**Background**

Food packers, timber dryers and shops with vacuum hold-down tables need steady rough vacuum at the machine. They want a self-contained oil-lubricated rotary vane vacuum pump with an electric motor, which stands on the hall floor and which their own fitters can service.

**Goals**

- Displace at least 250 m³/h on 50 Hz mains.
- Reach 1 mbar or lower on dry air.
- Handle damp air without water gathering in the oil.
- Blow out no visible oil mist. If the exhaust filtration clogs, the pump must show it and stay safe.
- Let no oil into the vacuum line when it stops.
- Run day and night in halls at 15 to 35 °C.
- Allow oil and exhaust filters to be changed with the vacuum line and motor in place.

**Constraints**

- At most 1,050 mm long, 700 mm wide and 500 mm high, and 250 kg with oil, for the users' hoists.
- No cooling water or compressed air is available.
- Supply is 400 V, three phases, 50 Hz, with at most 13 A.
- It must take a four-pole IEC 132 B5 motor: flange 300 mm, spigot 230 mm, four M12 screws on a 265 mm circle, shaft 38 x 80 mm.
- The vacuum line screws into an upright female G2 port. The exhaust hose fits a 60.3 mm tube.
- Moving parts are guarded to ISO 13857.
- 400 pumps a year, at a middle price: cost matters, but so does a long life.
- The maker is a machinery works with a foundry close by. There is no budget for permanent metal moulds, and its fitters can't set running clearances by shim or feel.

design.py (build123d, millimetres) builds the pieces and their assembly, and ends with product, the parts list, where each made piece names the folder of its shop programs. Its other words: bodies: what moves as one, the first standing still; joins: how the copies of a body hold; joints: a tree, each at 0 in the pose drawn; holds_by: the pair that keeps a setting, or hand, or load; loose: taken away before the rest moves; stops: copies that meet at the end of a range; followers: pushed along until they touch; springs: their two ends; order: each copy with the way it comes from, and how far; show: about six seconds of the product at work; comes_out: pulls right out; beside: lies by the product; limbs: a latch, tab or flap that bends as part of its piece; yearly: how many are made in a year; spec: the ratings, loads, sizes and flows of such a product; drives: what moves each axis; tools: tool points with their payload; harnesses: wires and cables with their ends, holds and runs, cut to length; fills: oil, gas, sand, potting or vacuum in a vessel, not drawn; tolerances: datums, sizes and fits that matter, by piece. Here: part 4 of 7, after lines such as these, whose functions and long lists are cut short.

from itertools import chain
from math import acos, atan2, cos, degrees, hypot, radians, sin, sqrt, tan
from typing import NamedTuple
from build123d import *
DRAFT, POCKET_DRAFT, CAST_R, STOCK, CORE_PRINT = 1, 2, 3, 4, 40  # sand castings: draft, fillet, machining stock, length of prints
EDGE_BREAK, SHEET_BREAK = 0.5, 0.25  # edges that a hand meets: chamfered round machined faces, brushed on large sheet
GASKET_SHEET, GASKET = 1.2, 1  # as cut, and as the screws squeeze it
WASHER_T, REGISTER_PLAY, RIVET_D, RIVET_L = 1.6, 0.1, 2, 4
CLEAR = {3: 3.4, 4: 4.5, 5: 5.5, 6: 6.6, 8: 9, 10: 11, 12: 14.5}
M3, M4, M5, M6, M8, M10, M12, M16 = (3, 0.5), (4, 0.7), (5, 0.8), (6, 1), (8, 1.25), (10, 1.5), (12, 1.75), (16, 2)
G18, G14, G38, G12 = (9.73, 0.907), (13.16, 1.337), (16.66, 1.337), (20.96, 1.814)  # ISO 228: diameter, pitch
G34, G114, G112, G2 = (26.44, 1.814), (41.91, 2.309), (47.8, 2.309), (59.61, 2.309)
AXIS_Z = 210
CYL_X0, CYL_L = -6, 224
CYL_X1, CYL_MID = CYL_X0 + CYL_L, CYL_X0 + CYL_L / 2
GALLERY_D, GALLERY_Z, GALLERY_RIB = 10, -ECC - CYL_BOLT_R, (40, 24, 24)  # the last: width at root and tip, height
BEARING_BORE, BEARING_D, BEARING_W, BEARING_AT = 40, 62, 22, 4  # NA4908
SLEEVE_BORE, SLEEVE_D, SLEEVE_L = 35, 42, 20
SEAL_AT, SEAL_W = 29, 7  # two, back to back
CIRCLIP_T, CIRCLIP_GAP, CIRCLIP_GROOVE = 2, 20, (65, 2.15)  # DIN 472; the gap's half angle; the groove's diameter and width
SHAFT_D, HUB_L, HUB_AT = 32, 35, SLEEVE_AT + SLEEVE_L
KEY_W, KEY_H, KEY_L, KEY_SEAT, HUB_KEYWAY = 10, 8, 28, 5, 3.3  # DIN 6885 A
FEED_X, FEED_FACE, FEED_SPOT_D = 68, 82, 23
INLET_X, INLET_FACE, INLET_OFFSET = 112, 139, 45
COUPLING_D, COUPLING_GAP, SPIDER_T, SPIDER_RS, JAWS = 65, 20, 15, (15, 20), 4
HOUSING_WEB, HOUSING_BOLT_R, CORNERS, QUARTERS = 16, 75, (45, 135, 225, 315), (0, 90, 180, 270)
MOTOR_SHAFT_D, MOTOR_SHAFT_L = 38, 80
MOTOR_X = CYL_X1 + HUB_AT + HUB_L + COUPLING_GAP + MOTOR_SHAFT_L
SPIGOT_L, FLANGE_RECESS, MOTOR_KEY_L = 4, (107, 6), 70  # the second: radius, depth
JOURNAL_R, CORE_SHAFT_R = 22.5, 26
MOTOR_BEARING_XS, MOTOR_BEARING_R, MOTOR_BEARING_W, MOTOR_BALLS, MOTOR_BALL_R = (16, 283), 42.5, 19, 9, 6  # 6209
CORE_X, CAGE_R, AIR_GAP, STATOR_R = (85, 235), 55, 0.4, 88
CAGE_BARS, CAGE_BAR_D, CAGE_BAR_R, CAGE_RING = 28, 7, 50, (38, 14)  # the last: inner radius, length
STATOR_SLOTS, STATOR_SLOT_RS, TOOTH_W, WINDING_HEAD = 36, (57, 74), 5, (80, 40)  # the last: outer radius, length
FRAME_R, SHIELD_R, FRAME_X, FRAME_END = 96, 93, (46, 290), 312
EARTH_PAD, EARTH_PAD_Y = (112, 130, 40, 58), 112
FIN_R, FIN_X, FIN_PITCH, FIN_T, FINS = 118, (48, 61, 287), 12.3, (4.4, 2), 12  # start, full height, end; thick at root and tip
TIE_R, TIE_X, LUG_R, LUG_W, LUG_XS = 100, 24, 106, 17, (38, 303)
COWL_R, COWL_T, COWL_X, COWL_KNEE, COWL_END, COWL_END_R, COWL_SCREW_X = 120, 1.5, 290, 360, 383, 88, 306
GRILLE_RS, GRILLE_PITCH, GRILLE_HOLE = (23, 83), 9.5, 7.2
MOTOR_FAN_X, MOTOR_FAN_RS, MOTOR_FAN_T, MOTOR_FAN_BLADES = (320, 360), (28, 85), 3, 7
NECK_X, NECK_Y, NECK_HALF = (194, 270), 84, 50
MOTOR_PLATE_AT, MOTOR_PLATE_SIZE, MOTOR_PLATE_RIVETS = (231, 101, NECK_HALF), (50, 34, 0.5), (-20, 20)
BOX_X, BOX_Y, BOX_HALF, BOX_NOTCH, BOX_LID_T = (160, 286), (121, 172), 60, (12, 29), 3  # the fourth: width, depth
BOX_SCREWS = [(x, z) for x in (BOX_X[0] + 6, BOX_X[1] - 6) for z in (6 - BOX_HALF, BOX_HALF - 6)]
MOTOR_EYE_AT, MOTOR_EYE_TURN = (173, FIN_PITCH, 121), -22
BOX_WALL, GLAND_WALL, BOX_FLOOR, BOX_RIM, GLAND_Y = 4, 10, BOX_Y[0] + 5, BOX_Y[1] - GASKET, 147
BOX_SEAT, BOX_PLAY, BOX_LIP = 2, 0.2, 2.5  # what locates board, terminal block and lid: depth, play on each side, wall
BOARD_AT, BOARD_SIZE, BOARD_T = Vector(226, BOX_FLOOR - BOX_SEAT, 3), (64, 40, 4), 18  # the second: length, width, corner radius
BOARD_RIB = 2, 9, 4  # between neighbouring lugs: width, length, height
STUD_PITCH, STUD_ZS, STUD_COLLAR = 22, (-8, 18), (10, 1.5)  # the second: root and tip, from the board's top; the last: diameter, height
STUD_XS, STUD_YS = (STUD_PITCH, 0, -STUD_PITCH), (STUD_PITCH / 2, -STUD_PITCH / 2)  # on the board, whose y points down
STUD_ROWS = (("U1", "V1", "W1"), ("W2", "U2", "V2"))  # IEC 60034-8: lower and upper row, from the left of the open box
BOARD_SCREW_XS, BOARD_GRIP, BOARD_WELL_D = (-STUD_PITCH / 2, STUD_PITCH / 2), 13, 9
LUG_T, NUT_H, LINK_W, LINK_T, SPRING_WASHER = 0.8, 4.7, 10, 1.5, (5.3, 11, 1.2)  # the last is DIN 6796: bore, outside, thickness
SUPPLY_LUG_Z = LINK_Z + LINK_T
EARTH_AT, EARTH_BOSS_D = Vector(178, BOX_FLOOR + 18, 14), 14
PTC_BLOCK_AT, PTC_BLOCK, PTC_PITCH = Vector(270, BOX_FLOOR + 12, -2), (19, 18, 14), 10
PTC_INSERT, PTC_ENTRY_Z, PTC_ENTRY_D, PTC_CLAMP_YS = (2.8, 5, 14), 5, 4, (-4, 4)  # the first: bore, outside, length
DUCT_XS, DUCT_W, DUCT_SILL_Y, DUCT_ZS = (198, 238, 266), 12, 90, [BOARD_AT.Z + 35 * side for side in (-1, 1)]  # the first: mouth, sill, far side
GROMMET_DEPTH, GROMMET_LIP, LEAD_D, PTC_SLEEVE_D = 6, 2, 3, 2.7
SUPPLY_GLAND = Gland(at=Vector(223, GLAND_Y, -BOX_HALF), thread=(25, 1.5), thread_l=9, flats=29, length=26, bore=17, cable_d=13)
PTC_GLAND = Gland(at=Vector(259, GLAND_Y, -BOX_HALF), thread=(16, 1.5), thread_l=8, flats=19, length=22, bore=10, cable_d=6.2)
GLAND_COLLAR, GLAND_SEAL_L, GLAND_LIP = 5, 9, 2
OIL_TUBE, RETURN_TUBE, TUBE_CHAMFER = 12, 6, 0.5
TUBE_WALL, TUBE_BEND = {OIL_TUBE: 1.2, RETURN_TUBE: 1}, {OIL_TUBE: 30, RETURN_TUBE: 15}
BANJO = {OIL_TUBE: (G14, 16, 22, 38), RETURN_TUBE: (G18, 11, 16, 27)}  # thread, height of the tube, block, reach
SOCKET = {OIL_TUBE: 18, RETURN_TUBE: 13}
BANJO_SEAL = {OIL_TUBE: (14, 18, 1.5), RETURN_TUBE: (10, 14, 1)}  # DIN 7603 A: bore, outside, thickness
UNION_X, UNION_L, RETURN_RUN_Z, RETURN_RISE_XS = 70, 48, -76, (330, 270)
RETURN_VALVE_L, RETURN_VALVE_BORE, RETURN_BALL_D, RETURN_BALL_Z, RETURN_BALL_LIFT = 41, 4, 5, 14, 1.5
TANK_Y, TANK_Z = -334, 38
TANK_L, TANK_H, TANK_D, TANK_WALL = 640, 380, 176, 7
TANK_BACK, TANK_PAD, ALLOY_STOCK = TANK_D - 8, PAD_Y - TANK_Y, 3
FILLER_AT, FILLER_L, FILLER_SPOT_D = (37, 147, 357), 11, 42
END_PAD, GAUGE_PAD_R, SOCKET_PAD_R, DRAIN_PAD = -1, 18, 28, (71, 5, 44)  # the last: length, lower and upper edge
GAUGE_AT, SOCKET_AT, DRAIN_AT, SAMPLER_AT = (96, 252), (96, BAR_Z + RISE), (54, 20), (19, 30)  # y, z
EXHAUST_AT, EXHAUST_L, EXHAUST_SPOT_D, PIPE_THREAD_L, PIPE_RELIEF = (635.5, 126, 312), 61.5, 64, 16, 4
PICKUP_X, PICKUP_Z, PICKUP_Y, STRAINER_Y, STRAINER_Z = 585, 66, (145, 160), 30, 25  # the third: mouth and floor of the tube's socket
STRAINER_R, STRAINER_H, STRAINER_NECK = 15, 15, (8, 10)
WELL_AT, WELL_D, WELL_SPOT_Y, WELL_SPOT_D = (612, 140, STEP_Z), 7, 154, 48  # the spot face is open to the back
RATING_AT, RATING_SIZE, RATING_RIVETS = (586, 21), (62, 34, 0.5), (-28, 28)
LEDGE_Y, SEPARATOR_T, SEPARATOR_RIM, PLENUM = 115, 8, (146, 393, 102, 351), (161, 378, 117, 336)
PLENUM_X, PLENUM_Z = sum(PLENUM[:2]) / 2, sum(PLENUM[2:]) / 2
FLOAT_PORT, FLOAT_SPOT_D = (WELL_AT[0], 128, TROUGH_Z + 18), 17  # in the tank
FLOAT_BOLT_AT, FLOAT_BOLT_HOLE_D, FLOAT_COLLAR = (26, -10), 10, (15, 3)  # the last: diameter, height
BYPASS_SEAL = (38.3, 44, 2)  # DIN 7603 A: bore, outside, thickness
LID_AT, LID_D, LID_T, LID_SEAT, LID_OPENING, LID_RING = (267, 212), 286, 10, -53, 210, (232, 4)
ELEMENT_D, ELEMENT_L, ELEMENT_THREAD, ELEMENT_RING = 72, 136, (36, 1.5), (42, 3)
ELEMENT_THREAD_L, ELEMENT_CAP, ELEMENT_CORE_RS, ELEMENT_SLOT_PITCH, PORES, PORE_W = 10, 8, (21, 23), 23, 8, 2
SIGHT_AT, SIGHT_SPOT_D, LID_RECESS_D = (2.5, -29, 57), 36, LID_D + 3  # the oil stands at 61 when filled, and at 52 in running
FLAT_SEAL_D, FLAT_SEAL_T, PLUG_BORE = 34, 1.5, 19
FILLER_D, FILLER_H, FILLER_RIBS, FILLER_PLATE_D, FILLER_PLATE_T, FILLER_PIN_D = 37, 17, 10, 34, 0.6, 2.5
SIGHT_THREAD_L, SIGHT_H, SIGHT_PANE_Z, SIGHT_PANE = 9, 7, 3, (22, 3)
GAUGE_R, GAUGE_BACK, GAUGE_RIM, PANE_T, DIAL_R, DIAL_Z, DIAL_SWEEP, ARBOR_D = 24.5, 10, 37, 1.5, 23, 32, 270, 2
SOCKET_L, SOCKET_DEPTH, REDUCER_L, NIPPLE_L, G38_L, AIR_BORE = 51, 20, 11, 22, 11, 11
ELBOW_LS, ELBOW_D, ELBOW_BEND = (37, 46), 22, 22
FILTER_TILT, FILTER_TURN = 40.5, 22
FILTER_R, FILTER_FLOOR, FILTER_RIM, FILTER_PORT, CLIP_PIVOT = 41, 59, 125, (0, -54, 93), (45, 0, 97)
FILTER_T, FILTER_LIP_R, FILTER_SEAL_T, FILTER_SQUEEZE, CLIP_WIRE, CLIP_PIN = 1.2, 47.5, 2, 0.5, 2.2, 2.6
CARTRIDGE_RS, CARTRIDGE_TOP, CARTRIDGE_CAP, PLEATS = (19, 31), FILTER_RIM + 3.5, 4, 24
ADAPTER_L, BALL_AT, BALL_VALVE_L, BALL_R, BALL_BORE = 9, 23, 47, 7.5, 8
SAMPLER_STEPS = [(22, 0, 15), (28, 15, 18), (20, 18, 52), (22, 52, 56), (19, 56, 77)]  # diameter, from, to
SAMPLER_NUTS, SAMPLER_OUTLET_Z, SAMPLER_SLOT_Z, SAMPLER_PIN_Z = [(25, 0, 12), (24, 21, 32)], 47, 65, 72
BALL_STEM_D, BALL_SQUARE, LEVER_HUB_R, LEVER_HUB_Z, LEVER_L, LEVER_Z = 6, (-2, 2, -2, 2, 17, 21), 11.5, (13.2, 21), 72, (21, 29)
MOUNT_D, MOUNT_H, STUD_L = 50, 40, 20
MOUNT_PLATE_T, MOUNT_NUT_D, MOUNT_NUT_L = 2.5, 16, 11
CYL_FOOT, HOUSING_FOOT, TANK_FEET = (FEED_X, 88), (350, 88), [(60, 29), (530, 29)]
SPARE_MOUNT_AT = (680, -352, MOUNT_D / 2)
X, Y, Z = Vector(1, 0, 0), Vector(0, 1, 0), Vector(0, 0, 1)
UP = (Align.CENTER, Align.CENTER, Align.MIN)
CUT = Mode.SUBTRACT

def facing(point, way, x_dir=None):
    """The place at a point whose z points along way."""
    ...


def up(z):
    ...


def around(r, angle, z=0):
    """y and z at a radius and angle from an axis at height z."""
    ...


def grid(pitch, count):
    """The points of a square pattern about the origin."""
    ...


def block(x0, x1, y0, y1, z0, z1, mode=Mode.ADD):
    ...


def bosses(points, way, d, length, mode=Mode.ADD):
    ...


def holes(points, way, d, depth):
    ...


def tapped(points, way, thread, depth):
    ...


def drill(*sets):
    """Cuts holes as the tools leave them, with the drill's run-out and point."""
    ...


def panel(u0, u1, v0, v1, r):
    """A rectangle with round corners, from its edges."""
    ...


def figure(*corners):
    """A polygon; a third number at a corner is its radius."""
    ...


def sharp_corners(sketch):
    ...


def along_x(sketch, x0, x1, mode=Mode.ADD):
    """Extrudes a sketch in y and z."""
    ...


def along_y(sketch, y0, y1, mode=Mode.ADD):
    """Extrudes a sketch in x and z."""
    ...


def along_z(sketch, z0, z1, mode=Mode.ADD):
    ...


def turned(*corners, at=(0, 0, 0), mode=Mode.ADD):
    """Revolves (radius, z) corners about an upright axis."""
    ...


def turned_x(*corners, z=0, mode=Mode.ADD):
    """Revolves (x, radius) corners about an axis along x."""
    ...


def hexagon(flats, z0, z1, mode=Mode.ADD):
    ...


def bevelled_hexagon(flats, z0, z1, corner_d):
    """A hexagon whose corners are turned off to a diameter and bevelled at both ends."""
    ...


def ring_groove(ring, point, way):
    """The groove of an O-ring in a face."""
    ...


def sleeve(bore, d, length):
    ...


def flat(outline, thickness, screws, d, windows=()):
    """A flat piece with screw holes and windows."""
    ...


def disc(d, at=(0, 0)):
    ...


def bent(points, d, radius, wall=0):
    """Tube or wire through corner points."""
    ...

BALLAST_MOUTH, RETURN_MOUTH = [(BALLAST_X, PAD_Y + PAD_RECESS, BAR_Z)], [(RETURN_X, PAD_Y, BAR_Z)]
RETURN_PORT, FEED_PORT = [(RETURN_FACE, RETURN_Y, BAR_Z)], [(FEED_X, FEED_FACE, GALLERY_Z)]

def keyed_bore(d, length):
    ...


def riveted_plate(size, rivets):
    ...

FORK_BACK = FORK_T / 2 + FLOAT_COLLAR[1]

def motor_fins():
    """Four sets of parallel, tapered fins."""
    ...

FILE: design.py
def box_room(inset=0):
    """The inside of the terminal box in x and z, between the corner posts for the lid's screws"""
    wall = BOX_WALL + inset
    post = 2 * (BOX_NOTCH[0] + wall)
    with BuildSketch() as room:
        add(panel(BOX_X[0] + wall, BOX_X[1] - wall, GLAND_WALL + inset - BOX_HALF, BOX_HALF - wall, 1))
        with Locations(*[(x, z) for x in BOX_X for z in (-BOX_HALF, BOX_HALF)]):
            Rectangle(post, post, mode=CUT)
        fillet(sharp_corners(room), 2)
    return room.sketch


def lead_duct(z):
    """From the winding's head up into the terminal box; its rounded sill keeps the leads off the laminations"""
    mouth, sill, far = DUCT_XS
    with BuildPart() as duct:
        along_y(panel(mouth, far, z - DUCT_W / 2, z + DUCT_W / 2, CAST_R), 0, BOX_FLOOR)
        along_z(figure((0, 0), (sill, 0), (sill, DUCT_SILL_Y, 4), (0, DUCT_SILL_Y)), -BOX_HALF, BOX_HALF, CUT)
    return duct.part


BOX_THREADS = [tapped([BOARD_AT + X * x for x in BOARD_SCREW_XS], -Y, M4, 9), tapped([EARTH_AT], -Y, M5, 12), tapped([PTC_BLOCK_AT], -Y, M3, 8),
               *[tapped([gland.at], Z, gland.thread, GLAND_WALL) for gland in (SUPPLY_GLAND, PTC_GLAND)]]


def make_motor_case():
    """The finned frame with its terminal box."""
    (notch, notch_depth), (block_x, block_y, block_z), (board_l, board_w, board_r) = BOX_NOTCH, PTC_BLOCK_AT, BOARD_SIZE
    pad_x, groove = block_x - PTC_BLOCK[0] / 2, PTC_BLOCK[1] / 2 + BOX_PLAY
    with BuildPart() as part:
        along_x(disc(2 * FRAME_R), *FRAME_X)
        add(motor_fins())
        bosses([MOTOR_EYE_AT], -Z, 18, 30)
        along_y(panel(*EARTH_PAD, 2), NECK_Y - 9, EARTH_PAD_Y)
        # terminal box on its neck
        block(*NECK_X, NECK_Y, FIN_R, NECK_HALF, FRAME_R, CUT)
        along_y(panel(*NECK_X, -NECK_HALF, NECK_HALF, 5), NECK_Y - 9, BOX_Y[0])
        along_y(panel(*BOX_X, -BOX_HALF, BOX_HALF, 5), BOX_Y[0], BOX_RIM)
        for x, z in [(x, z) for x in BOX_X for z in (-BOX_HALF, BOX_HALF)]:
            along_y(panel(x - notch, x + notch, z - notch, z + notch, 3), BOX_Y[0], BOX_Y[0] + notch_depth, CUT)
        along_y(box_room(), BOX_FLOOR, BOX_RIM, CUT)
        add([lead_duct(z) for z in DUCT_ZS], mode=CUT)
        # the terminal board's recess, and the earth boss, whose face is machined and left bare
        with BuildSketch(facing(BOARD_AT, Y, X)):
            RectangleRounded(board_l + 2 * BOX_PLAY, board_w + 2 * BOX_PLAY, board_r)
        extrude(amount=BOX_SEAT, mode=CUT)
        bosses([EARTH_AT], -Y, EARTH_BOSS_D, EARTH_AT.Y - BOX_FLOOR)
        # a grooved pad keeps the thermistors' terminal block from turning on its screw
        along_y(panel(pad_x, BOX_X[1] - 1, block_z - groove - BOX_LIP, block_z + groove + BOX_LIP, 1), BOX_FLOOR, block_y + BOX_SEAT)
        block(pad_x, BOX_X[1] - BOX_WALL, block_y, block_y + BOX_SEAT, block_z - groove, block_z + groove, CUT)
        drill(*BOX_THREADS)
        holes([(NECK_X[0], TIE_R, 0)], X, CLEAR[6], NECK_X[1] - NECK_X[0])
        holes([(x, BOX_Y[1], z) for x, z in BOX_SCREWS], -Y, M5[0], 13)
        holes([Vector(MOTOR_PLATE_AT) + X * x for x in MOTOR_PLATE_RIVETS], -Z, RIVET_D, RIVET_L)
        holes([MOTOR_EYE_AT], -Z, M8[0], 16)
        along_x(disc(2 * STATOR_R), *FRAME_X, CUT)
    return part.part


def make_motor_tie_bolt():
    with BuildPart() as part:
        turned(*shank(M6[0], LUG_XS[1] - TIE_X), (0, 0))
        hexagon(10, 0, 4)
    return part.part


def stator_slots():
    """Between teeth with parallel flanks."""
    sides = [(r, r * tan(radians(180 / STATOR_SLOTS)) - TOOTH_W / 2) for r in STATOR_SLOT_RS]
    with BuildSketch() as slots:
        with PolarLocations(0, STATOR_SLOTS):
            Polygon(*[(r, -half) for r, half in sides], *reversed(sides), align=None)
    return slots.sketch


def make_motor_stator():
    """The stack of laminations"""
    with BuildPart() as part:
        along_x(disc(2 * STATOR_R), *CORE_X)
        along_x(disc(2 * (CAGE_R + AIR_GAP)), *CORE_X, CUT)
        along_x(stator_slots(), *CORE_X, CUT)
    return part.part


def make_motor_winding():
    (outer, length), inner, bare = WINDING_HEAD, STATOR_SLOT_RS[0] - 0.5, 5
    with BuildPart() as part:
        along_x(stator_slots(), CORE_X[0] - bare, CORE_X[1] + bare)
        for x, way in zip(CORE_X, (-1, 1)):
            turned_x((x + way * bare, inner), (x + way * bare, outer, 4), (x + way * length, outer, 9), (x + way * length, inner + 2, 9))
    return part.part


def cage_bars():
    with BuildSketch() as bars:
        with PolarLocations(CAGE_BAR_R, CAGE_BARS):
            Circle(CAGE_BAR_D / 2)
    return bars.sketch


def make_motor_rotor():
    """The stack of laminations"""
    with BuildPart() as part:
        along_x(disc(2 * CAGE_R), *CORE_X)
        along_x(disc(2 * CORE_SHAFT_R), *CORE_X, CUT)
        along_x(cage_bars(), *CORE_X, CUT)
    return part.part


def make_motor_cage():
    """Bars and end rings, cast into the rotor's stack"""
    inner, length = CAGE_RING
    with BuildPart() as part:
        along_x(cage_bars(), *CORE_X)
        for x, way in zip(CORE_X, (-1, 1)):
            turned_x((x, inner), (x, CAGE_R - 1), (x + way * length, CAGE_R - 2), (x + way * length, inner + 1))
    return part.part


def make_motor_shaft():
    """With its key."""
    steps = [(MOTOR_SHAFT_D / 2, -MOTOR_SHAFT_L, 0), (JOURNAL_R, 0, MOTOR_FAN_X[1]), (CORE_SHAFT_R, MOTOR_BEARING_XS[0] + MOTOR_BEARING_W, MOTOR_BEARING_XS[1])]
    with BuildPart() as part:
        for r, start, end in steps:
            along_x(disc(2 * r), start, end)
        with BuildSketch(Plane.XY.offset(MOTOR_SHAFT_D / 2 - KEY_SEAT)):
            with Locations((-MOTOR_SHAFT_L / 2, 0)):
                SlotOverall(MOTOR_KEY_L, KEY_W)
        extrude(amount=KEY_H)
    return part.part


BALL_TRACK_R = (JOURNAL_R + MOTOR_BEARING_R) / 2


def make_motor_bearing_outer():
    """Outer ring with its balls"""
    with BuildPart() as part:
        add(sleeve(2 * BALL_TRACK_R + MOTOR_BALL_R + 2, 2 * MOTOR_BEARING_R, MOTOR_BEARING_W))
        with Locations((0, 0, MOTOR_BEARING_W / 2)):
            with PolarLocations(BALL_TRACK_R, MOTOR_BALLS, 180 / MOTOR_BALLS):
                Sphere(MOTOR_BALL_R, rotation=(0, 90, 0))
    return part.part


def make_motor_bearing_inner():
    """Inner ring with its track"""
    with BuildPart() as part:
        add(sleeve(2 * JOURNAL_R, 2 * BALL_TRACK_R - MOTOR_BALL_R - 2, MOTOR_BEARING_W))
        with Locations((0, 0, MOTOR_BEARING_W / 2)):
            Torus(BALL_TRACK_R, MOTOR_BALL_R + 0.02, mode=CUT)
    return part.part


def make_motor_fan():
    """Blows along the fins"""
    (x0, x1), (hub, tip), t = MOTOR_FAN_X, MOTOR_FAN_RS, MOTOR_FAN_T
    with BuildPart() as part:
        turned_x((x0, JOURNAL_R), (x0, tip), (x0 + t, tip), (x0 + t, hub), (x1, hub), (x1, JOURNAL_R))
        with BuildSketch(Plane.YZ.offset(x0 + t)):
            with PolarLocations((hub + tip) / 2 - 1, MOTOR_FAN_BLADES):
                Rectangle(tip - hub, t)
        extrude(amount=x1 - x0 - 2 * t)
    return part.part

def make_motor_cowl():
    t, (hub, rim) = COWL_T, GRILLE_RS
    with BuildSketch() as grille:
        with Locations(*[p for p in grid(GRILLE_PITCH, 18) if hub - 3 < hypot(*p) < rim + 2]):
            Rectangle(GRILLE_HOLE, GRILLE_HOLE)
        Circle(rim, mode=Mode.INTERSECT)
        Circle(hub, mode=CUT)
        Circle(3)
    with BuildPart() as part:
        turned_x((COWL_X, COWL_R), (COWL_KNEE, COWL_R, 14), (COWL_END, COWL_END_R, 6), (COWL_END, 0), (COWL_END - t, 0),
                 (COWL_END - t, COWL_END_R - 0.5, 6 - t), (COWL_KNEE - 0.8, COWL_R - t, 14 - t), (COWL_X, COWL_R - t))
        along_x(grille.sketch, COWL_END - 2 * t, COWL_END + t, CUT)
        for angle in CORNERS:
            holes([(COWL_SCREW_X, *around(COWL_R - 2 * t, angle))], (0, *around(1, angle)), CLEAR[5], 3 * t)
    return part.part


def make_motor_plate():
    return riveted_plate(MOTOR_PLATE_SIZE, MOTOR_PLATE_RIVETS)


def make_terminal_lid():
    with BuildPart() as part:
        # a lip centres the lid and its gasket on the box
        with BuildSketch(Plane.XY.rotated((180, 0, 0))):
            add(box_room(BOX_PLAY))
            add(box_room(BOX_PLAY + BOX_LIP), mode=CUT)
        extrude(amount=GASKET + BOX_SEAT)
        chamfer(part.faces().sort_by(Axis.Z)[0].outer_wire().edges(), 0.8)
        add(flat(panel(*BOX_X, -BOX_HALF, BOX_HALF, 5), BOX_LID_T, BOX_SCREWS, CLEAR[5]))
        fillet(part.faces().sort_by(Axis.Z)[-1].outer_wire().edges(), 1.2)
    return part.part


def make_terminal_box_gasket():
    """Under the lid, which squeezes it by a sixth."""
    return flat(panel(*BOX_X, -BOX_HALF, BOX_HALF, 5), GASKET_SHEET, BOX_SCREWS, CLEAR[5], [box_room()])


def make_terminal_board():
    """Carries six studs; ribs and sunk screws keep the creepage paths long"""
    (length, width, corner), (rib_w, rib_l, rib_h) = BOARD_SIZE, BOARD_RIB
    with BuildPart() as part:
        along_z(panel(-length / 2, length / 2, -width / 2, width / 2, corner), 0, BOARD_T)
        chamfer(part.edges().group_by(Axis.Z)[0], 1)
        with BuildSketch(Plane.XY.offset(BOARD_T)):
            with GridLocations(STUD_PITCH, width - rib_l, 2, 2):
                Rectangle(rib_w, rib_l)
        extrude(amount=rib_h)
        holes([(x, y, BOARD_T) for x in STUD_XS for y in STUD_YS], -Z, M5[0], -STUD_ZS[0])
        holes([(x, 0, 0) for x in BOARD_SCREW_XS], Z, CLEAR[4], BOARD_GRIP)
        holes([(x, 0, BOARD_GRIP) for x in BOARD_SCREW_XS], Z, BOARD_WELL_D, BOARD_T)
    return part.part


def make_terminal_stud():
    """M5, moulded into the board; the lugs are clamped on its collar, and not through the insulation"""
    root, tip = STUD_ZS
    with BuildPart() as part:
        bosses([(0, 0, root)], Z, M5[0], tip - root)
        chamfer(part.edges().sort_by(Axis.Z)[-1], EDGE_BREAK)
        bosses([(0, 0, 0)], Z, *STUD_COLLAR)
    return part.part


def make_terminal_link():
    """Bridges a lower and an upper stud, for delta at 400 V"""
    half = (STUD_PITCH + LINK_W) / 2
    return flat(panel(-LINK_W / 2, LINK_W / 2, -half, half, 4), LINK_T, [(0, y) for y in STUD_YS], CLEAR[5])


def make_lead_grommet(*more):
    """Plugs a duct and grips each lead that comes through it; more: x and diameter of further bores"""
    (x0, _, x1), half, lip = DUCT_XS, DUCT_W / 2, GROMMET_LIP
    with BuildPart() as part:
        along_z(panel(x0, x1, -half, half, CAST_R), -GROMMET_DEPTH, 0)
        chamfer(part.edges().group_by(Axis.Z)[0], 1)
        along_z(panel(x0 - lip, x1 + lip, -half - lip, half + lip, CAST_R + lip), 0, lip)
        for x, d in [*[(BOARD_AT.X + x, LEAD_D) for x in STUD_XS], *more]:
            holes([(x, 0, lip)], -Z, d, GROMMET_DEPTH + lip)
    return part.part


def make_thermistor_terminal():
    """Insulating body of a two-pole screw terminal block; the wires enter along y"""
    (width, length, height), (_, insert_d, insert_l) = PTC_BLOCK, PTC_INSERT
    poles = (-PTC_PITCH / 2, PTC_PITCH / 2)
    with BuildPart() as part:
        along_z(panel(-width / 2, width / 2, -length / 2, length / 2, 1), 0, height)
        chamfer(part.edges().group_by(Axis.Z)[0], 0.8)
        holes([(x, -length / 2, PTC_ENTRY_Z) for x in poles], Y, PTC_ENTRY_D, length)
        holes([(x, -insert_l / 2, PTC_ENTRY_Z) for x in poles], Y, insert_d, insert_l)
        holes([(x, y, PTC_ENTRY_Z) for x in poles for y in PTC_CLAMP_YS], Z, PTC_ENTRY_D, height)
        holes([(0, 0, 0)], Z, CLEAR[3], height)
    return part.part


def make_terminal_insert():
    """One pole of that block, with its two clamping screws"""
    (bore, d, length), top = PTC_INSERT, PTC_BLOCK[2] - PTC_ENTRY_Z - 3.5
    with BuildPart() as part:
        bosses([(0, -length / 2, 0)], Y, d, length)
        bosses([(0, y, 0) for y in PTC_CLAMP_YS], Z, M3[0], top)
        block(-0.3, 0.3, -length / 2, length / 2, top - 1, top, CUT)
        holes([(0, -length / 2, 0)], Y, bore, length)
    return part.part


def make_gland_seal(gland):
    """The ring that the cap nut squeezes onto the jacket; it seals, and takes pull and twist"""
    with BuildPart() as part:
        add(up(gland.length - GLAND_LIP - GLAND_SEAL_L) * sleeve(gland.cable_d, gland.bore + GLAND_LIP, GLAND_SEAL_L))
    return part.part


def make_cable_gland(gland):
    """Body and cap nut, under the terminal box"""
    r, bore = gland.thread[0] / 2, gland.bore / 2
    with BuildPart() as part:
        turned(*shank(2 * r, gland.thread_l), (r, gland.length, r - bore - 0.5), (0, gland.length))
        hexagon(gland.flats, 0, GLAND_COLLAR)
        hexagon(gland.flats, 2 * GLAND_COLLAR, gland.length - GLAND_COLLAR)
        holes([(0, 0, -gland.thread_l)], Z, gland.bore, gland.thread_l + gland.length)
        add(make_gland_seal(gland), mode=CUT)
    return part.part


def sectors(count, start):
    """The coupling's jaws or the spider's legs, in y and z."""
    half = radians(90 / JAWS / 2)
    with BuildSketch() as teeth:
        with PolarLocations(0, count, start):
            Polygon((0, 0), (COUPLING_D * cos(half), -COUPLING_D * sin(half)), (COUPLING_D * cos(half), COUPLING_D * sin(half)), align=None)
        Circle(COUPLING_D / 2, mode=Mode.INTERSECT)
        Circle(SPIDER_RS[1], mode=CUT)
    return teeth.sketch


def make_coupling_hub(bore):
    """With jaws, keyway and a hole for the set screw"""
    with BuildPart() as part:
        bosses([(0, 0, 0)], X, COUPLING_D, HUB_L)
        along_x(sectors(JAWS, 90 / JAWS), HUB_L, HUB_L + (COUPLING_GAP + SPIDER_T) / 2)
        keyed_bore(bore, HUB_L)
        holes([(HUB_L / 2, 0, 0)], Z, 8, COUPLING_D / 2)
    return part.part


def make_spider():
    """The coupling's cushion"""
    bore, ring = SPIDER_RS
    with BuildPart() as part:
        turned_x((0, bore), (0, ring), (SPIDER_T, ring), (SPIDER_T, bore))
        along_x(sectors(2 * JAWS, 0), 0, SPIDER_T)
    return part.part


# ---------------------------------------------------------------- bought: bearings, seals and fasteners

def make_bearing_outer():
    """Outer ring with its needles, oil groove and two oil holes"""
    r, mid = BEARING_D / 2, BEARING_W / 2
    with BuildPart() as part:
        turned((26, 0), (r, 0), (r, mid - 1.5), (r - 1, mid - 1.5), (r - 1, mid + 1.5), (r, mid + 1.5), (r, BEARING_W), (26, BEARING_W))
        with Locations((0, 0, 3)):
            with PolarLocations(25.52, 18, 10):
                Cylinder(1.5, BEARING_W - 6, align=UP)
        holes([(-r, 0, mid)], X, 2.5, BEARING_D)
    return part.part


def make_bearing_inner():
    return sleeve(BEARING_BORE, 48, BEARING_W)


def make_shaft_sleeve():
    return sleeve(SLEEVE_BORE, SLEEVE_D, SLEEVE_L)


def make_washer():
    return sleeve(6.4, 12, WASHER_T)


def make_sealing_washer():
    return sleeve(10.7, 18, WASHER_T)


def make_bypass_seal():
    return sleeve(*BYPASS_SEAL)


def make_shaft_seal():
    """Its short, stiff lip bears the oil's pressure, and runs on the hardened sleeve"""
    lip, r = SLEEVE_D / 2, BEARING_D / 2
    with BuildPart() as part:
        turned((r - 2, 0), (r, 0), (r, SEAL_W), (lip + 1, SEAL_W), (lip, 4), (lip + 1, 2.5), (lip + 3, 2.5), (lip + 3, SEAL_W - 2), (r - 2, SEAL_W - 2))
    return part.part


def make_circlip(bore, d, t=CIRCLIP_T):
    width = (d - bore) / 2
    with BuildPart() as part:
        with BuildSketch():
            Circle(d / 2)
            Circle(bore / 2, mode=CUT)
            Polygon((0, 0), around(d, 90 + CIRCLIP_GAP), around(d, 90 - CIRCLIP_GAP), align=None, mode=CUT)
            with Locations(*[around(bore / 2 - width / 4, 90 + side * CIRCLIP_GAP) for side in (-1, 1)]):
                Circle(0.65 * width)
                Circle(0.3 * width, mode=CUT)
        extrude(amount=t)
    return part.part


def make_o_ring(ring):
    with BuildPart() as part:
        Torus(sum(ring) / 2, ring[1] / 2)
    return part.part


def make_key():
    with BuildPart() as part:
        with BuildSketch():
            SlotOverall(KEY_L, KEY_W)
        extrude(amount=KEY_H)
    return part.part


def make_dowel(d, length):
    with BuildPart() as part:
        Cylinder(d / 2, length, align=UP)
        chamfer(part.edges().filter_by(GeomType.CIRCLE), d / 10)
    return part.part


def shank(d, length):
    return (0, -length), (d / 2 - 0.6, -length), (d / 2, 0.6 - length), (d / 2, 0)


def make_cap_screw(d, length):
    head, key = {4: (7, 3), 6: (10, 5), 8: (13, 6), 10: (16, 8)}[d]
    with BuildPart() as part:
        turned(*shank(d, length), (head / 2, 0), (head / 2, 0.9 * d), (head / 2 - 0.09 * d, d), (0, d))
        hexagon(key, 0.45 * d, d, CUT)
    return part.part


def make_button_screw(d, length):
    head, height, key = {4: (7.6, 2.2, 2.5), 6: (10.5, 3.3, 4)}[d]
    with BuildPart() as part:
        turned(*shank(d, length), (head / 2, 0), (head / 2, d / 10), (head / 3, height, 0.4 * d), (0, height))
        hexagon(key, 0.4 * height, height, CUT)
    return part.part


def make_pan_screw(d, length):
    head, height = {3: (5.6, 2.4), 4: (8, 3.1), 5: (9.5, 3.7)}[d]
    with BuildPart() as part:
        turned(*shank(d, length), (head / 2, 0), (head / 2, height, 0.6 * height), (0, height))
        for u, v in ((head / 4, d / 10), (d / 10, head / 4)):
            block(-u, u, -v, v, 0.4 * height, height, CUT)
    return part.part


def make_terminal_nut():
    with BuildPart() as part:
        bevelled_hexagon(8, 0, NUT_H, 9.1)
        holes([(0, 0, 0)], Z, M5[0], NUT_H)
    return part.part


def make_spring_washer():
    """Drawn pressed flat."""
    return sleeve(*SPRING_WASHER)


def make_motor_bolt():
    with BuildPart() as part:
        hexagon(18, 0, 7.5)
        turned((0, 0), (11, 0), (11, 6.2), (8.8, 7.5), (0, 7.5), mode=Mode.INTERSECT)
        turned(*shank(12, 30), (0, 0))
    return part.part


def make_set_screw(d, length):
    with BuildPart() as part:
        turned(*shank(d, length), (0, 0))
        hexagon(d / 2, -0.39 * length, 0, CUT)
    return part.part


def make_drive_rivet():
    with BuildPart() as part:
        turned((0, -RIVET_L), (RIVET_D / 2, -RIVET_L), (RIVET_D / 2, 0), (RIVET_D, 0), (RIVET_D, 1.3, 1.2), (0, 1.3))
    return part.part


def make_eyebolt(d):
    """DIN 580; the ring stands in the plane of x and z."""
    eye, outside, height, collar, length = {8: (20, 36, 36, 4.5, 13), 16: (35, 63, 62, 8, 27)}[d]
    cord, waist = (outside - eye) / 2, height - (outside + eye) / 2 - 0.5
    with BuildPart() as part:
        turned((0, -length), (eye / 2, -length), (eye / 2, collar, d / 4), (cord / 4, waist, d / 2), (0, waist))
        with Locations((0, 0, height - outside / 2)):
            Torus((eye + cord) / 2, cord / 2, rotation=(90, 0, 90))
        split(bisect_by=Plane.XY)
        turned(*shank(d, length), (0, 0))
    return part.part


MOUNT_PLATE = [(MOUNT_D / 2 - 2, 0), (MOUNT_D / 2 - 2, MOUNT_PLATE_T), (MOUNT_NUT_D / 2, MOUNT_PLATE_T), (MOUNT_NUT_D / 2, MOUNT_NUT_L)]
MOUNT_ENDS = [facing((0, 0, 0), Z), facing((0, 0, MOUNT_H), -Z)]


def make_mount_plate():
    """Steel disc with a nut, bonded into each end of a rubber mount."""
    with BuildPart() as part:
        turned((M10[0] / 2, 0), *MOUNT_PLATE, (M10[0] / 2, MOUNT_NUT_L))
    return part.part


def make_rubber_mount():
    lower = [(0, MOUNT_NUT_L), *reversed(MOUNT_PLATE), (MOUNT_D / 2, 0, 1)]
    with BuildPart() as part:
        turned(*lower, (MOUNT_D / 2, MOUNT_H / 2), (0, MOUNT_H / 2))
        mirror(about=Plane.XY.offset(MOUNT_H / 2))
    return part.part


# ---------------------------------------------------------------- bought: fittings, each standing on its seat along z

def tube_nut(tube, z0, z1):
    """A cutting-ring nut with the socket for its tube, which enters at z1."""
    way = 1 if z1 > z0 else -1
    hexagon(tube + 8, z0, z1)
    holes([(0, 0, z1)], Z * -way, tube, SOCKET[tube])


def make_banjo(tube):
    """The tube leaves along z; the hollow bolt passes along x, and the seat lies toward -x."""
    (thread, height, size, reach), seal = BANJO[tube], BANJO_SEAL[tube][2]
    with BuildPart() as part:
        along_x(panel(-size / 2, size / 2, -size / 2, size / 2, 3), -size / 2, size / 2 - seal)
        bosses([(seal - height, 0, 0)], X, size - 1, height)
        bosses([(0, 0, 0)], Z, tube + 5, reach)
        tube_nut(tube, reach - SOCKET[tube] + 3, reach)
        holes([(0, 0, 0)], Z, tube - 3, reach)
        holes([(-height, 0, 0)], X, thread[0] + 0.2, height + size)
        holes([(-size / 4, 0, 0)], X, thread[0] + 3, size / 2)
    return part.part


def make_banjo_bolt(tube):
    (d, _), height, size, _ = BANJO[tube]
    top = height + size / 2
    with BuildPart() as part:
        turned(*shank(d, size / 2), (d / 2, top), (0, top))
        hexagon(size - 3, top, top + 6)
        add(up(height - size / 4) * sleeve(d - 2, d + 1, size / 2), mode=CUT)
        holes([(0, 0, -size / 2)], Z, round(d / 2), top + 3)
        holes([(-d, 0, height)], X, round(d / 2) - 1, 2 * d)
    return part.part


def make_banjo_seal(tube):
    return sleeve(*BANJO_SEAL[tube])


def make_union():
    """Joins feed pipe and coil"""
    with BuildPart() as part:
        Cylinder(OIL_TUBE / 2 + 2.5, UNION_L)
        hexagon(19, -4, 4)
        for side in (-1, 1):
            tube_nut(OIL_TUBE, side * 9, side * UNION_L / 2)
        Cylinder(OIL_TUBE / 2 - TUBE_WALL[OIL_TUBE], UNION_L, mode=CUT)
    return part.part


def make_return_valve():
    """Joins return tube and cylinder, and keeps the cell's compression out of the tube. The open ball lies on a slot"""
    reach, bore, ball, room, slot = RETURN_VALVE_L, RETURN_VALVE_BORE, RETURN_BALL_D, RETURN_BALL_D + 2, 3
    seat, floor = RETURN_BALL_Z + sqrt(ball ** 2 - bore ** 2) / 2, RETURN_BALL_Z - RETURN_BALL_LIFT - sqrt(ball ** 2 - slot ** 2) / 2
    with BuildPart() as part:
        turned(*shank(G18[0], 8), (5.5, 0), (5.5, reach), (0, reach))
        hexagon(17, 0, 22)
        tube_nut(RETURN_TUBE, reach - 12, reach)
        holes([(0, 0, -8)], Z, bore, reach)
        holes([(0, 0, floor)], Z, room, seat - floor)
        along_z(panel(-room / 2 + 0.2, room / 2 - 0.2, -slot / 2, slot / 2, 1.4), floor - slot, floor, CUT)
    return part.part


def make_return_valve_ball():
    with BuildPart() as part:
        Sphere(RETURN_BALL_D / 2)
    return part.part


def make_strainer():
    """Hangs on the suction tube."""
    r, h, (neck, top), tube = STRAINER_R, STRAINER_H, STRAINER_NECK, OIL_TUBE / 2
    with BuildPart() as part:
        turned((0, -h), (r, -h), (r, 3), (neck, 4), (neck, top), (tube, top), (tube, 0), (tube - 1, 0), (tube - 1, -1), (r - 1, -1), (r - 1, 1 - h), (0, 1 - h))
        with Locations((0, 0, -h / 2)):
            with PolarLocations(r - 0.5, 18):
                Box(3, PORE_W, h - 4, mode=CUT)
    return part.part


def make_element():
    """Threaded foot, slotted core and closed head of a mist filter; gas passes from the spigot outward"""
    r, spigot, (bore, core), head = ELEMENT_D / 2, ELEMENT_THREAD[0] / 2, ELEMENT_CORE_RS, ELEMENT_L - ELEMENT_CAP
    with BuildPart() as part:
        turned((spigot - 4, -ELEMENT_THREAD_L), (spigot, -ELEMENT_THREAD_L), (spigot, 0), (r, 0), (r, ELEMENT_CAP), (core, ELEMENT_CAP), (core, head),
               (r, head), (r, ELEMENT_L, 2), (0, ELEMENT_L), (0, head + 3), (bore, head + 3), (bore, ELEMENT_CAP - 2), (spigot - 4, ELEMENT_CAP - 2))
        hexagon(19, ELEMENT_L, ELEMENT_L + 12)
        ring_groove(ELEMENT_RING, (0, 0, 0), Z)
        with Locations(*[(0, 0, ELEMENT_L / 2 + k * ELEMENT_SLOT_PITCH) for k in range(-2, 3)]):
            with PolarLocations(core, PORES):
                Box(8, 10, ELEMENT_SLOT_PITCH - 5, mode=CUT)
    return part.part


def make_element_medium():
    core, length = ELEMENT_CORE_RS[1], ELEMENT_L - 2 * ELEMENT_CAP
    with BuildPart() as part:
        add(up(ELEMENT_CAP) * sleeve(2 * core, ELEMENT_D - 2, length))
        with Locations((0, 0, ELEMENT_L / 2)):
            with PolarLocations(core, PORES):
                Box(ELEMENT_D - 2 * core, PORE_W, length - 8, mode=CUT)
    return part.part


def make_flat_seal():
    return sleeve(G34[0] + 0.06, FLAT_SEAL_D, FLAT_SEAL_T)


FILLER_PINS = [around(12.5, 15 + 60 * k) for k in range(6)]


def make_filler_cap():
    r, seat = FILLER_D / 2, FILLER_H - FILLER_PLATE_T
    with BuildPart() as part:
        turned(*shank(G34[0], FILLER_L), (G34[0] / 2, FLAT_SEAL_T), (r + 1.5, FLAT_SEAL_T), (r + 1.5, FLAT_SEAL_T + 2), (r, FLAT_SEAL_T + 2), (r, FILLER_H, 1),
               (FILLER_PLATE_D / 2, FILLER_H), (FILLER_PLATE_D / 2, seat), (0, seat))
        bosses([(*around(r - 0.5, 360 * k / FILLER_RIBS), FLAT_SEAL_T + 2) for k in range(FILLER_RIBS)], Z, 3.6, seat - FLAT_SEAL_T - 3.5)
        bosses([(*pin, seat) for pin in FILLER_PINS], Z, FILLER_PIN_D, FILLER_PLATE_T + 0.3)
        holes([(0, 0, -FILLER_L)], Z, PLUG_BORE, FILLER_L + 7)
    return part.part


def make_filler_plate():
    return flat(disc(FILLER_PLATE_D), FILLER_PLATE_T, FILLER_PINS, FILLER_PIN_D)


def make_sight_body():
    with BuildPart() as part:
        turned(*shank(G34[0], SIGHT_THREAD_L), (G34[0] / 2, FLAT_SEAL_T), (FLAT_SEAL_D / 2, FLAT_SEAL_T), (FLAT_SEAL_D / 2, FLAT_SEAL_T + 1.5),
               (0, FLAT_SEAL_T + 1.5))
        bevelled_hexagon(30, FLAT_SEAL_T, SIGHT_H, FLAT_SEAL_D - 0.5)
        holes([(0, 0, -SIGHT_THREAD_L)], Z, PLUG_BORE, SIGHT_THREAD_L + SIGHT_H)
        holes([(0, 0, SIGHT_PANE_Z)], Z, *SIGHT_PANE)
    return part.part


def make_sight_glass():
    with BuildPart() as part:
        bosses([(0, 0, SIGHT_PANE_Z)], Z, *SIGHT_PANE)
    return part.part


def arbor(play=0):
    """Radius and z of the pointer's arbor with its pinion, from the foot to the dial."""
    foot, r = DIAL_Z - 6, ARBOR_D / 2 + play
    return (0, foot - play), (r + 1.5, foot - play), (r + 1.5, foot + 2 + play), (r, foot + 2 + play), (r, DIAL_Z + 1.5), (0, DIAL_Z + 1.5)


def make_gauge_case():
    with BuildPart() as part:
        turned(*shank(G14[0], 12), (G14[0] / 2, GAUGE_BACK), (GAUGE_R, GAUGE_BACK, 3), (GAUGE_R, GAUGE_RIM), (DIAL_R, GAUGE_RIM), (DIAL_R, DIAL_Z), (0, DIAL_Z))
        hexagon(14, 0, GAUGE_BACK - 2)
        holes([(0, 0, -12)], Z, 3, 20)
        turned(*arbor(0.04), mode=CUT)
    return part.part


def make_gauge_dial():
    with BuildPart() as part:
        add(up(DIAL_Z) * sleeve(ARBOR_D + 1, 2 * DIAL_R, 1))
        with BuildSketch(Plane.XY.offset(DIAL_Z + 1)):
            for count, length, width in ((21, 3, 0.5), (6, 5, 0.9)):
                with PolarLocations(DIAL_R - 2 - length / 2, count, -DIAL_SWEEP / 2, DIAL_SWEEP, endpoint=True):
                    Rectangle(length, width)
        extrude(amount=-0.3, mode=CUT)
    return part.part


def make_gauge_pointer():
    """Drawn at zero."""
    with BuildPart() as part:
        turned(*arbor())
        bosses([(0, 0, DIAL_Z + 1.5)], Z, 6, 2)
        along_z(Rot(0, 0, DIAL_SWEEP / 2) * figure((-9, -2.2), (0, -0.9), (DIAL_R - 4, -0.3), (DIAL_R - 4, 0.3), (0, 0.9), (-9, 2.2)), DIAL_Z + 2.5, DIAL_Z + 3)
    return part.part


def make_gauge_window():
    with BuildPart() as part:
        bosses([(0, 0, GAUGE_RIM)], Z, 2 * GAUGE_R, PANE_T)
    return part.part


def make_gauge_bezel():
    r, skirt, lip = GAUGE_R, GAUGE_RIM - 7, GAUGE_RIM + PANE_T
    with BuildPart() as part:
        turned((r, skirt), (r + 1, skirt), (r + 1, lip + 1.5, 1.5), (DIAL_R - 1, lip + 1.5), (DIAL_R - 1, lip), (r, lip))
    return part.part


def make_reducer(outer, inner, flats, length):
    with BuildPart() as part:
        turned(*shank(outer[0], 13), (0, 0))
        bevelled_hexagon(flats, 0, length, 1.1 * flats)
        holes([(0, 0, -13)], Z, inner[0], length + 13)
    return part.part


ELBOW_ENDS = list(zip((X, Z), ELBOW_LS))


def make_elbow():
    """Origin where its two axes meet; the ends lie along x and z."""
    with BuildPart() as part:
        add(bent([X * ELBOW_LS[0], (0, 0, 0), Z * ELBOW_LS[1]], ELBOW_D, ELBOW_BEND, wall=(ELBOW_D - AIR_BORE) / 2))
        add([facing(way * length, way) * sleeve(AIR_BORE, G38[0], G38_L) for way, length in ELBOW_ENDS])
    return part.part


def make_filter_bowl():
    """Origin at the elbow's corner, as for the lid and cartridge of the ballast air filter."""
    r, t, neck, floor, lip, (pivot_x, _, pivot_z) = FILTER_R, FILTER_T, ELBOW_LS[1], FILTER_FLOOR, FILTER_RIM - FILTER_SEAL_T, CLIP_PIVOT
    with BuildPart() as part:
        turned((0, neck), (13, neck), (13, floor), (r, floor, 7), (r, lip - t), (FILTER_LIP_R - 0.3, lip - t), (FILTER_LIP_R - 0.3, lip), (0, lip))
        bosses([FILTER_PORT], Y, 24, 24)
        block(-pivot_x - 2.5, pivot_x + 2.5, -2.5, 2.5, pivot_z - 4, pivot_z + 4)
        holes([(x, -5, pivot_z) for x in (-pivot_x, pivot_x)], Y, CLIP_PIN, 10)
        turned((0, floor + t), (r - t, floor + t, 7 - t), (r - t, lip), (0, lip), mode=CUT)
        holes([(0, 0, neck)], Z, G38[0], 20)
        holes([FILTER_PORT], Y, G38[0], 24)
    return part.part


def make_filter_seal():
    """Lies in the lid's rim, where the clips squeeze it"""
    return sleeve(2 * FILTER_R, 2 * FILTER_LIP_R - 1, FILTER_SEAL_T + FILTER_SQUEEZE)


def make_filter_lid():
    """Pressed: rolled rim, a groove for the clips, a raised ring and a dome."""
    r, lip, t, seat, (dome, ring) = FILTER_R, FILTER_LIP_R, FILTER_T, CARTRIDGE_TOP - FILTER_RIM, CARTRIDGE_RS
    with BuildPart() as part:
        turned((lip, -5), (lip + 1.5, -5), (lip + 1.5, 3, 2), (r + 4.5, 3, 1), (r + 3, t), (r - 0.5, t), (r - 1.5, 6, 2), (ring + 1.5, 6), (ring, seat + t),
               (dome + 3, seat + t), (9, 9, 45), (0, 9), (0, 9 - t), (8.8, 9 - t, 44), (dome + 2.8, seat), (r - 3, seat), (r - 2, 0), (lip, 0),
               at=(0, 0, FILTER_RIM))
    return part.part


def make_filter_cartridge():
    z0, z1, (bore, r) = FILTER_FLOOR + FILTER_T, CARTRIDGE_TOP, CARTRIDGE_RS
    with BuildPart() as part:
        along_z(figure(*[around(r - 0.5 if k % 2 else bore + 3, -180 * k / PLEATS) for k in range(2 * PLEATS)]), z0, z1)
        bosses([(0, 0, z0), (0, 0, z1 - CARTRIDGE_CAP)], Z, 2 * r, CARTRIDGE_CAP)
        holes([(0, 0, z0)], Z, 2 * bore, z1 - z0)
        with Locations((0, 0, (z0 + z1) / 2)):
            with PolarLocations(bore + 3, PORES):
                Box(r - bore, PORE_W, z1 - z0 - 2 * CARTRIDGE_CAP, mode=CUT)
    return part.part


def make_filter_clip():
    """Wire toggle about its pivot: a bowed bail that presses into the lid's groove, and a lever past centre."""
    nose = FILTER_RIM + FILTER_T + CLIP_WIRE / 2 - 0.2 - CLIP_PIVOT[2]
    bail = [(0, 7, 0), (12, 10, 22), (5, 9, nose + 9), (-2.7, 2.6, nose)], [20, 5, 2]
    lever = [(0, 3.8, 0), (-1, 6, -14), (4.5, 6, -26)], [8, 4]
    with BuildPart() as part:
        for half, radii in (bail, lever):
            add(bent([*half, *[(x, -y, z) for x, y, z in reversed(half)]], CLIP_WIRE, radii + radii[::-1]))
        bosses([(0, -9, 0)], Y, CLIP_PIN, 18)
    return part.part


def make_air_nipple():
    with BuildPart() as part:
        bevelled_hexagon(27, 0, NIPPLE_L, 30.5)
        turned(*shank(G38[0], G38_L), (0, 0))
        holes([(0, 0, -G38_L)], Z, AIR_BORE, G38_L + NIPPLE_L)
    return part.part


def make_drain_valve():
    """Ball valve G1/4; its stem leaves along x."""
    r, start, end, neck = BALL_R + 3, BALL_AT - 11, BALL_AT + 11, LEVER_HUB_Z[0] - 0.2
    with BuildPart() as part:
        turned(*shank(G14[0], 10), (G14[0] / 2, start), (r, start + 1), (r, end), (0, end))
        bevelled_hexagon(17, 0, 9, 19)
        bevelled_hexagon(20, end, BALL_VALVE_L, 22.5)
        bosses([(0, 0, BALL_AT)], X, 14, neck)
        holes([(0, 0, -10)], Z, BALL_BORE, BALL_VALVE_L + 10)
        holes([(0, 0, BALL_VALVE_L)], -Z, G14[0], 11)
        with Locations((0, 0, BALL_AT)):
            Sphere(BALL_R + 0.03, rotation=(0, 0, 180), mode=CUT)
        holes([(0, 0, BALL_AT)], X, BALL_STEM_D + 0.06, neck)
    return part.part


def make_drain_ball():
    *_, shoulder, top = BALL_SQUARE
    with BuildPart() as part:
        Sphere(BALL_R)
        bosses([(0, 0, 0)], Z, BALL_STEM_D, shoulder)
        block(*BALL_SQUARE)
        hexagon(9, top, top + 3)
        bosses([(0, 0, top)], Z, M5[0], 4.5)
        holes([(0, -BALL_R, 0)], Y, BALL_BORE, 2 * BALL_R)
    return part.part

def make_drain_lever():
    """Cranked and tapered, with a round tip; origin in the ball."""
    r, (foot, top), (low, high), tip = LEVER_HUB_R, LEVER_HUB_Z, LEVER_Z, LEVER_L - 6
    with BuildPart() as part:
        along_z(figure((-8, 0), (8, 0), (4.5, tip), (-4.5, tip)), foot, high)
        along_z(disc(12, (0, tip)), foot, high)
        along_x(figure((0, foot), (r + 1, foot, 4), (r + 12, low, 4), (LEVER_L + 1, low), (LEVER_L + 1, high), (r + 9, high, 6), (r - 3, top - 1),
                       (0, top - 1)), -r, r, Mode.INTERSECT)
        turned((0, foot), (r, foot), (r - 0.5, top, 3), (0, top))
        holes([(0, 0, 0)], Z, BALL_STEM_D, BALL_SQUARE[4])
        block(*BALL_SQUARE, CUT)
    return part.part


def make_drain_plug():
    with BuildPart() as part:
        turned(*shank(G14[0], 9), (9.5, 0), (9.5, 6, 1), (0, 6))
        hexagon(6, 0, 6, CUT)
    return part.part


def make_sampling_valve():
    """Brass, spring-closed, with side outlets and a slotted lifting cap."""
    cap_d, _, top = SAMPLER_STEPS[-1]
    with BuildPart() as part:
        turned(*shank(G38[0], G38_L), *[(d / 2, z) for d, *ends in SAMPLER_STEPS for z in ends], (0, top))
        fillet(part.edges().sort_by(Axis.Z)[-1], 1)
        for flats, z0, z1 in SAMPLER_NUTS:
            bevelled_hexagon(flats, z0, z1, flats + 3)
        holes([(0, 0, -G38_L)], Z, 9, 40)
        for z, d in ((SAMPLER_OUTLET_Z, 8), (SAMPLER_SLOT_Z, 6)):
            holes([(-cap_d, 0, z)], X, d, 2 * cap_d)
        block(-cap_d, cap_d, -1.2, 1.2, SAMPLER_SLOT_Z, top, CUT)
        bosses([(0, -cap_d / 2 - 1, SAMPLER_PIN_Z)], Y, 4, cap_d + 2)
    return part.part


# ---------------------------------------------------------------- places in the machine

PUMP = Pos(0, 0, AXIS_Z)
TANK = Pos(0, TANK_Y, TANK_Z)
MOTOR = PUMP * Pos(MOTOR_X, 0, 0)
INLET = PUMP * Pos(INLET_X, INLET_FACE + GASKET, 0)
BARREL = INLET * Pos(0, INLET_OFFSET, 0)
UPRIGHT = Rot(90, 0, 0)  # stands a flat piece up, its thickness toward -y
SHAFT_ENDS = [PUMP * facing((CYL_X0, 0, 0), -X, Z), PUMP * facing((CYL_X1, 0, 0), X, Z)]  # x points up
SEAL_PAIR = [up(SEAL_AT), facing((0, 0, SEAL_AT + 2 * SEAL_W), -Z)]  # one keeps the oil in, the other the air out; grease lies between them
PUMP_HUB_X = CYL_X1 + HUB_AT
MOTOR_HUB_X = PUMP_HUB_X + 2 * HUB_L + COUPLING_GAP
FAN_X = CYL_X0 - HUB_AT
BALLAST, RETURN = PUMP * facing(BALLAST_MOUTH[0], Y), PUMP * facing(RETURN_PORT[0], X, Z)
LID = TANK * Pos(LID_AT[0], LID_SEAT, LID_AT[1]) * UPRIGHT
SEPARATOR_Y = LEDGE_Y - GASKET - SEPARATOR_T
DEMISTER = TANK * facing((PLENUM_X, LEDGE_Y - GASKET, PLENUM_Z), Y, X)
BYPASS = TANK * Pos(LID_AT[0], SEPARATOR_Y - BYPASS_SEAL[2], LID_AT[1]) * UPRIGHT
FLOAT_VALVE = TANK * Pos(FLOAT_PORT) * Pos(-FLOAT_BOLT_AT[0], -BANJO_SEAL[RETURN_TUBE][2] - FORK_BACK, -FLOAT_BOLT_AT[1])
WELL_PORTS = [TANK * facing(WELL_AT, -Z, Y), TANK * facing(FLOAT_PORT, -Y, X + Z)]
MOTOR_BEARINGS = [MOTOR * facing((x, 0, 0), X, Z) for x in MOTOR_BEARING_XS]
BOARD, PTC_TERMINAL, EARTH = (MOTOR * facing(at, Y, X) for at in (BOARD_AT, PTC_BLOCK_AT, EARTH_AT))
STUDS = {name: BOARD * Pos(x, y) for row, y in zip(STUD_ROWS, STUD_YS) for name, x in zip(row, STUD_XS)}
# on each stud: the winding's lug, a nut, the link, the supply's lug (lower row), a spring washer and a nut
STUD_WASHERS = [place * up(SUPPLY_LUG_Z + LUG_T * (name in STUD_ROWS[0])) for name, place in STUDS.items()]
PTC_POLES = [PTC_TERMINAL * Pos(side * PTC_PITCH / 2, 0, PTC_ENTRY_Z) for side in (-1, 1)]
GROMMETS = [MOTOR * facing((0, BOX_FLOOR, z), Y, X) for z in DUCT_ZS]
SUPPLY_ENTRY, PTC_ENTRY = (MOTOR * facing(gland.at, -Z, Y) for gland in (SUPPLY_GLAND, PTC_GLAND))
GAUGE, AIR_PORT, DRAIN, SAMPLER = (TANK * facing((END_PAD, *at), -X, Z) for at in (GAUGE_AT, SOCKET_AT, DRAIN_AT, SAMPLER_AT))
ELBOW = TANK * Pos(END_PAD - SOCKET_L - REDUCER_L - ELBOW_LS[0], *SOCKET_AT) * Rot(FILTER_TILT, 0, 0)
FILTER = ELBOW * Rot(0, 0, FILTER_TURN)
BALL = TANK * Pos(END_PAD - ADAPTER_L - BALL_AT, *DRAIN_AT)
FILLER, SIGHT = TANK * Pos(FILLER_AT), TANK * facing(SIGHT_AT, -X)
EXHAUST = TANK * facing(EXHAUST_AT, X)
RATING = TANK * Pos(*RATING_AT, TANK_H - RATING_AT[1] * tan(radians(DRAFT))) * Rot(-DRAFT, 0, 0)
OIL_PORTS = [TANK * Pos(PICKUP_X, TANK_PAD, PICKUP_Z), PUMP * Pos(FEED_X, FEED_FACE, GALLERY_Z)]
FEET = [CYL_FOOT, HOUSING_FOOT, *[(x, TANK_Y + y) for x, y in TANK_FEET]]
MOUNTS = [*[Pos(x, y, 0) for x, y in FEET], facing(SPARE_MOUNT_AT, -Y)]


def banjo_seals(tube):
    """The places of the rings under a banjo and under its bolt's head."""
    _, height, size, _ = BANJO[tube]
    return up(0), up(height + size / 2 - BANJO_SEAL[tube][2])
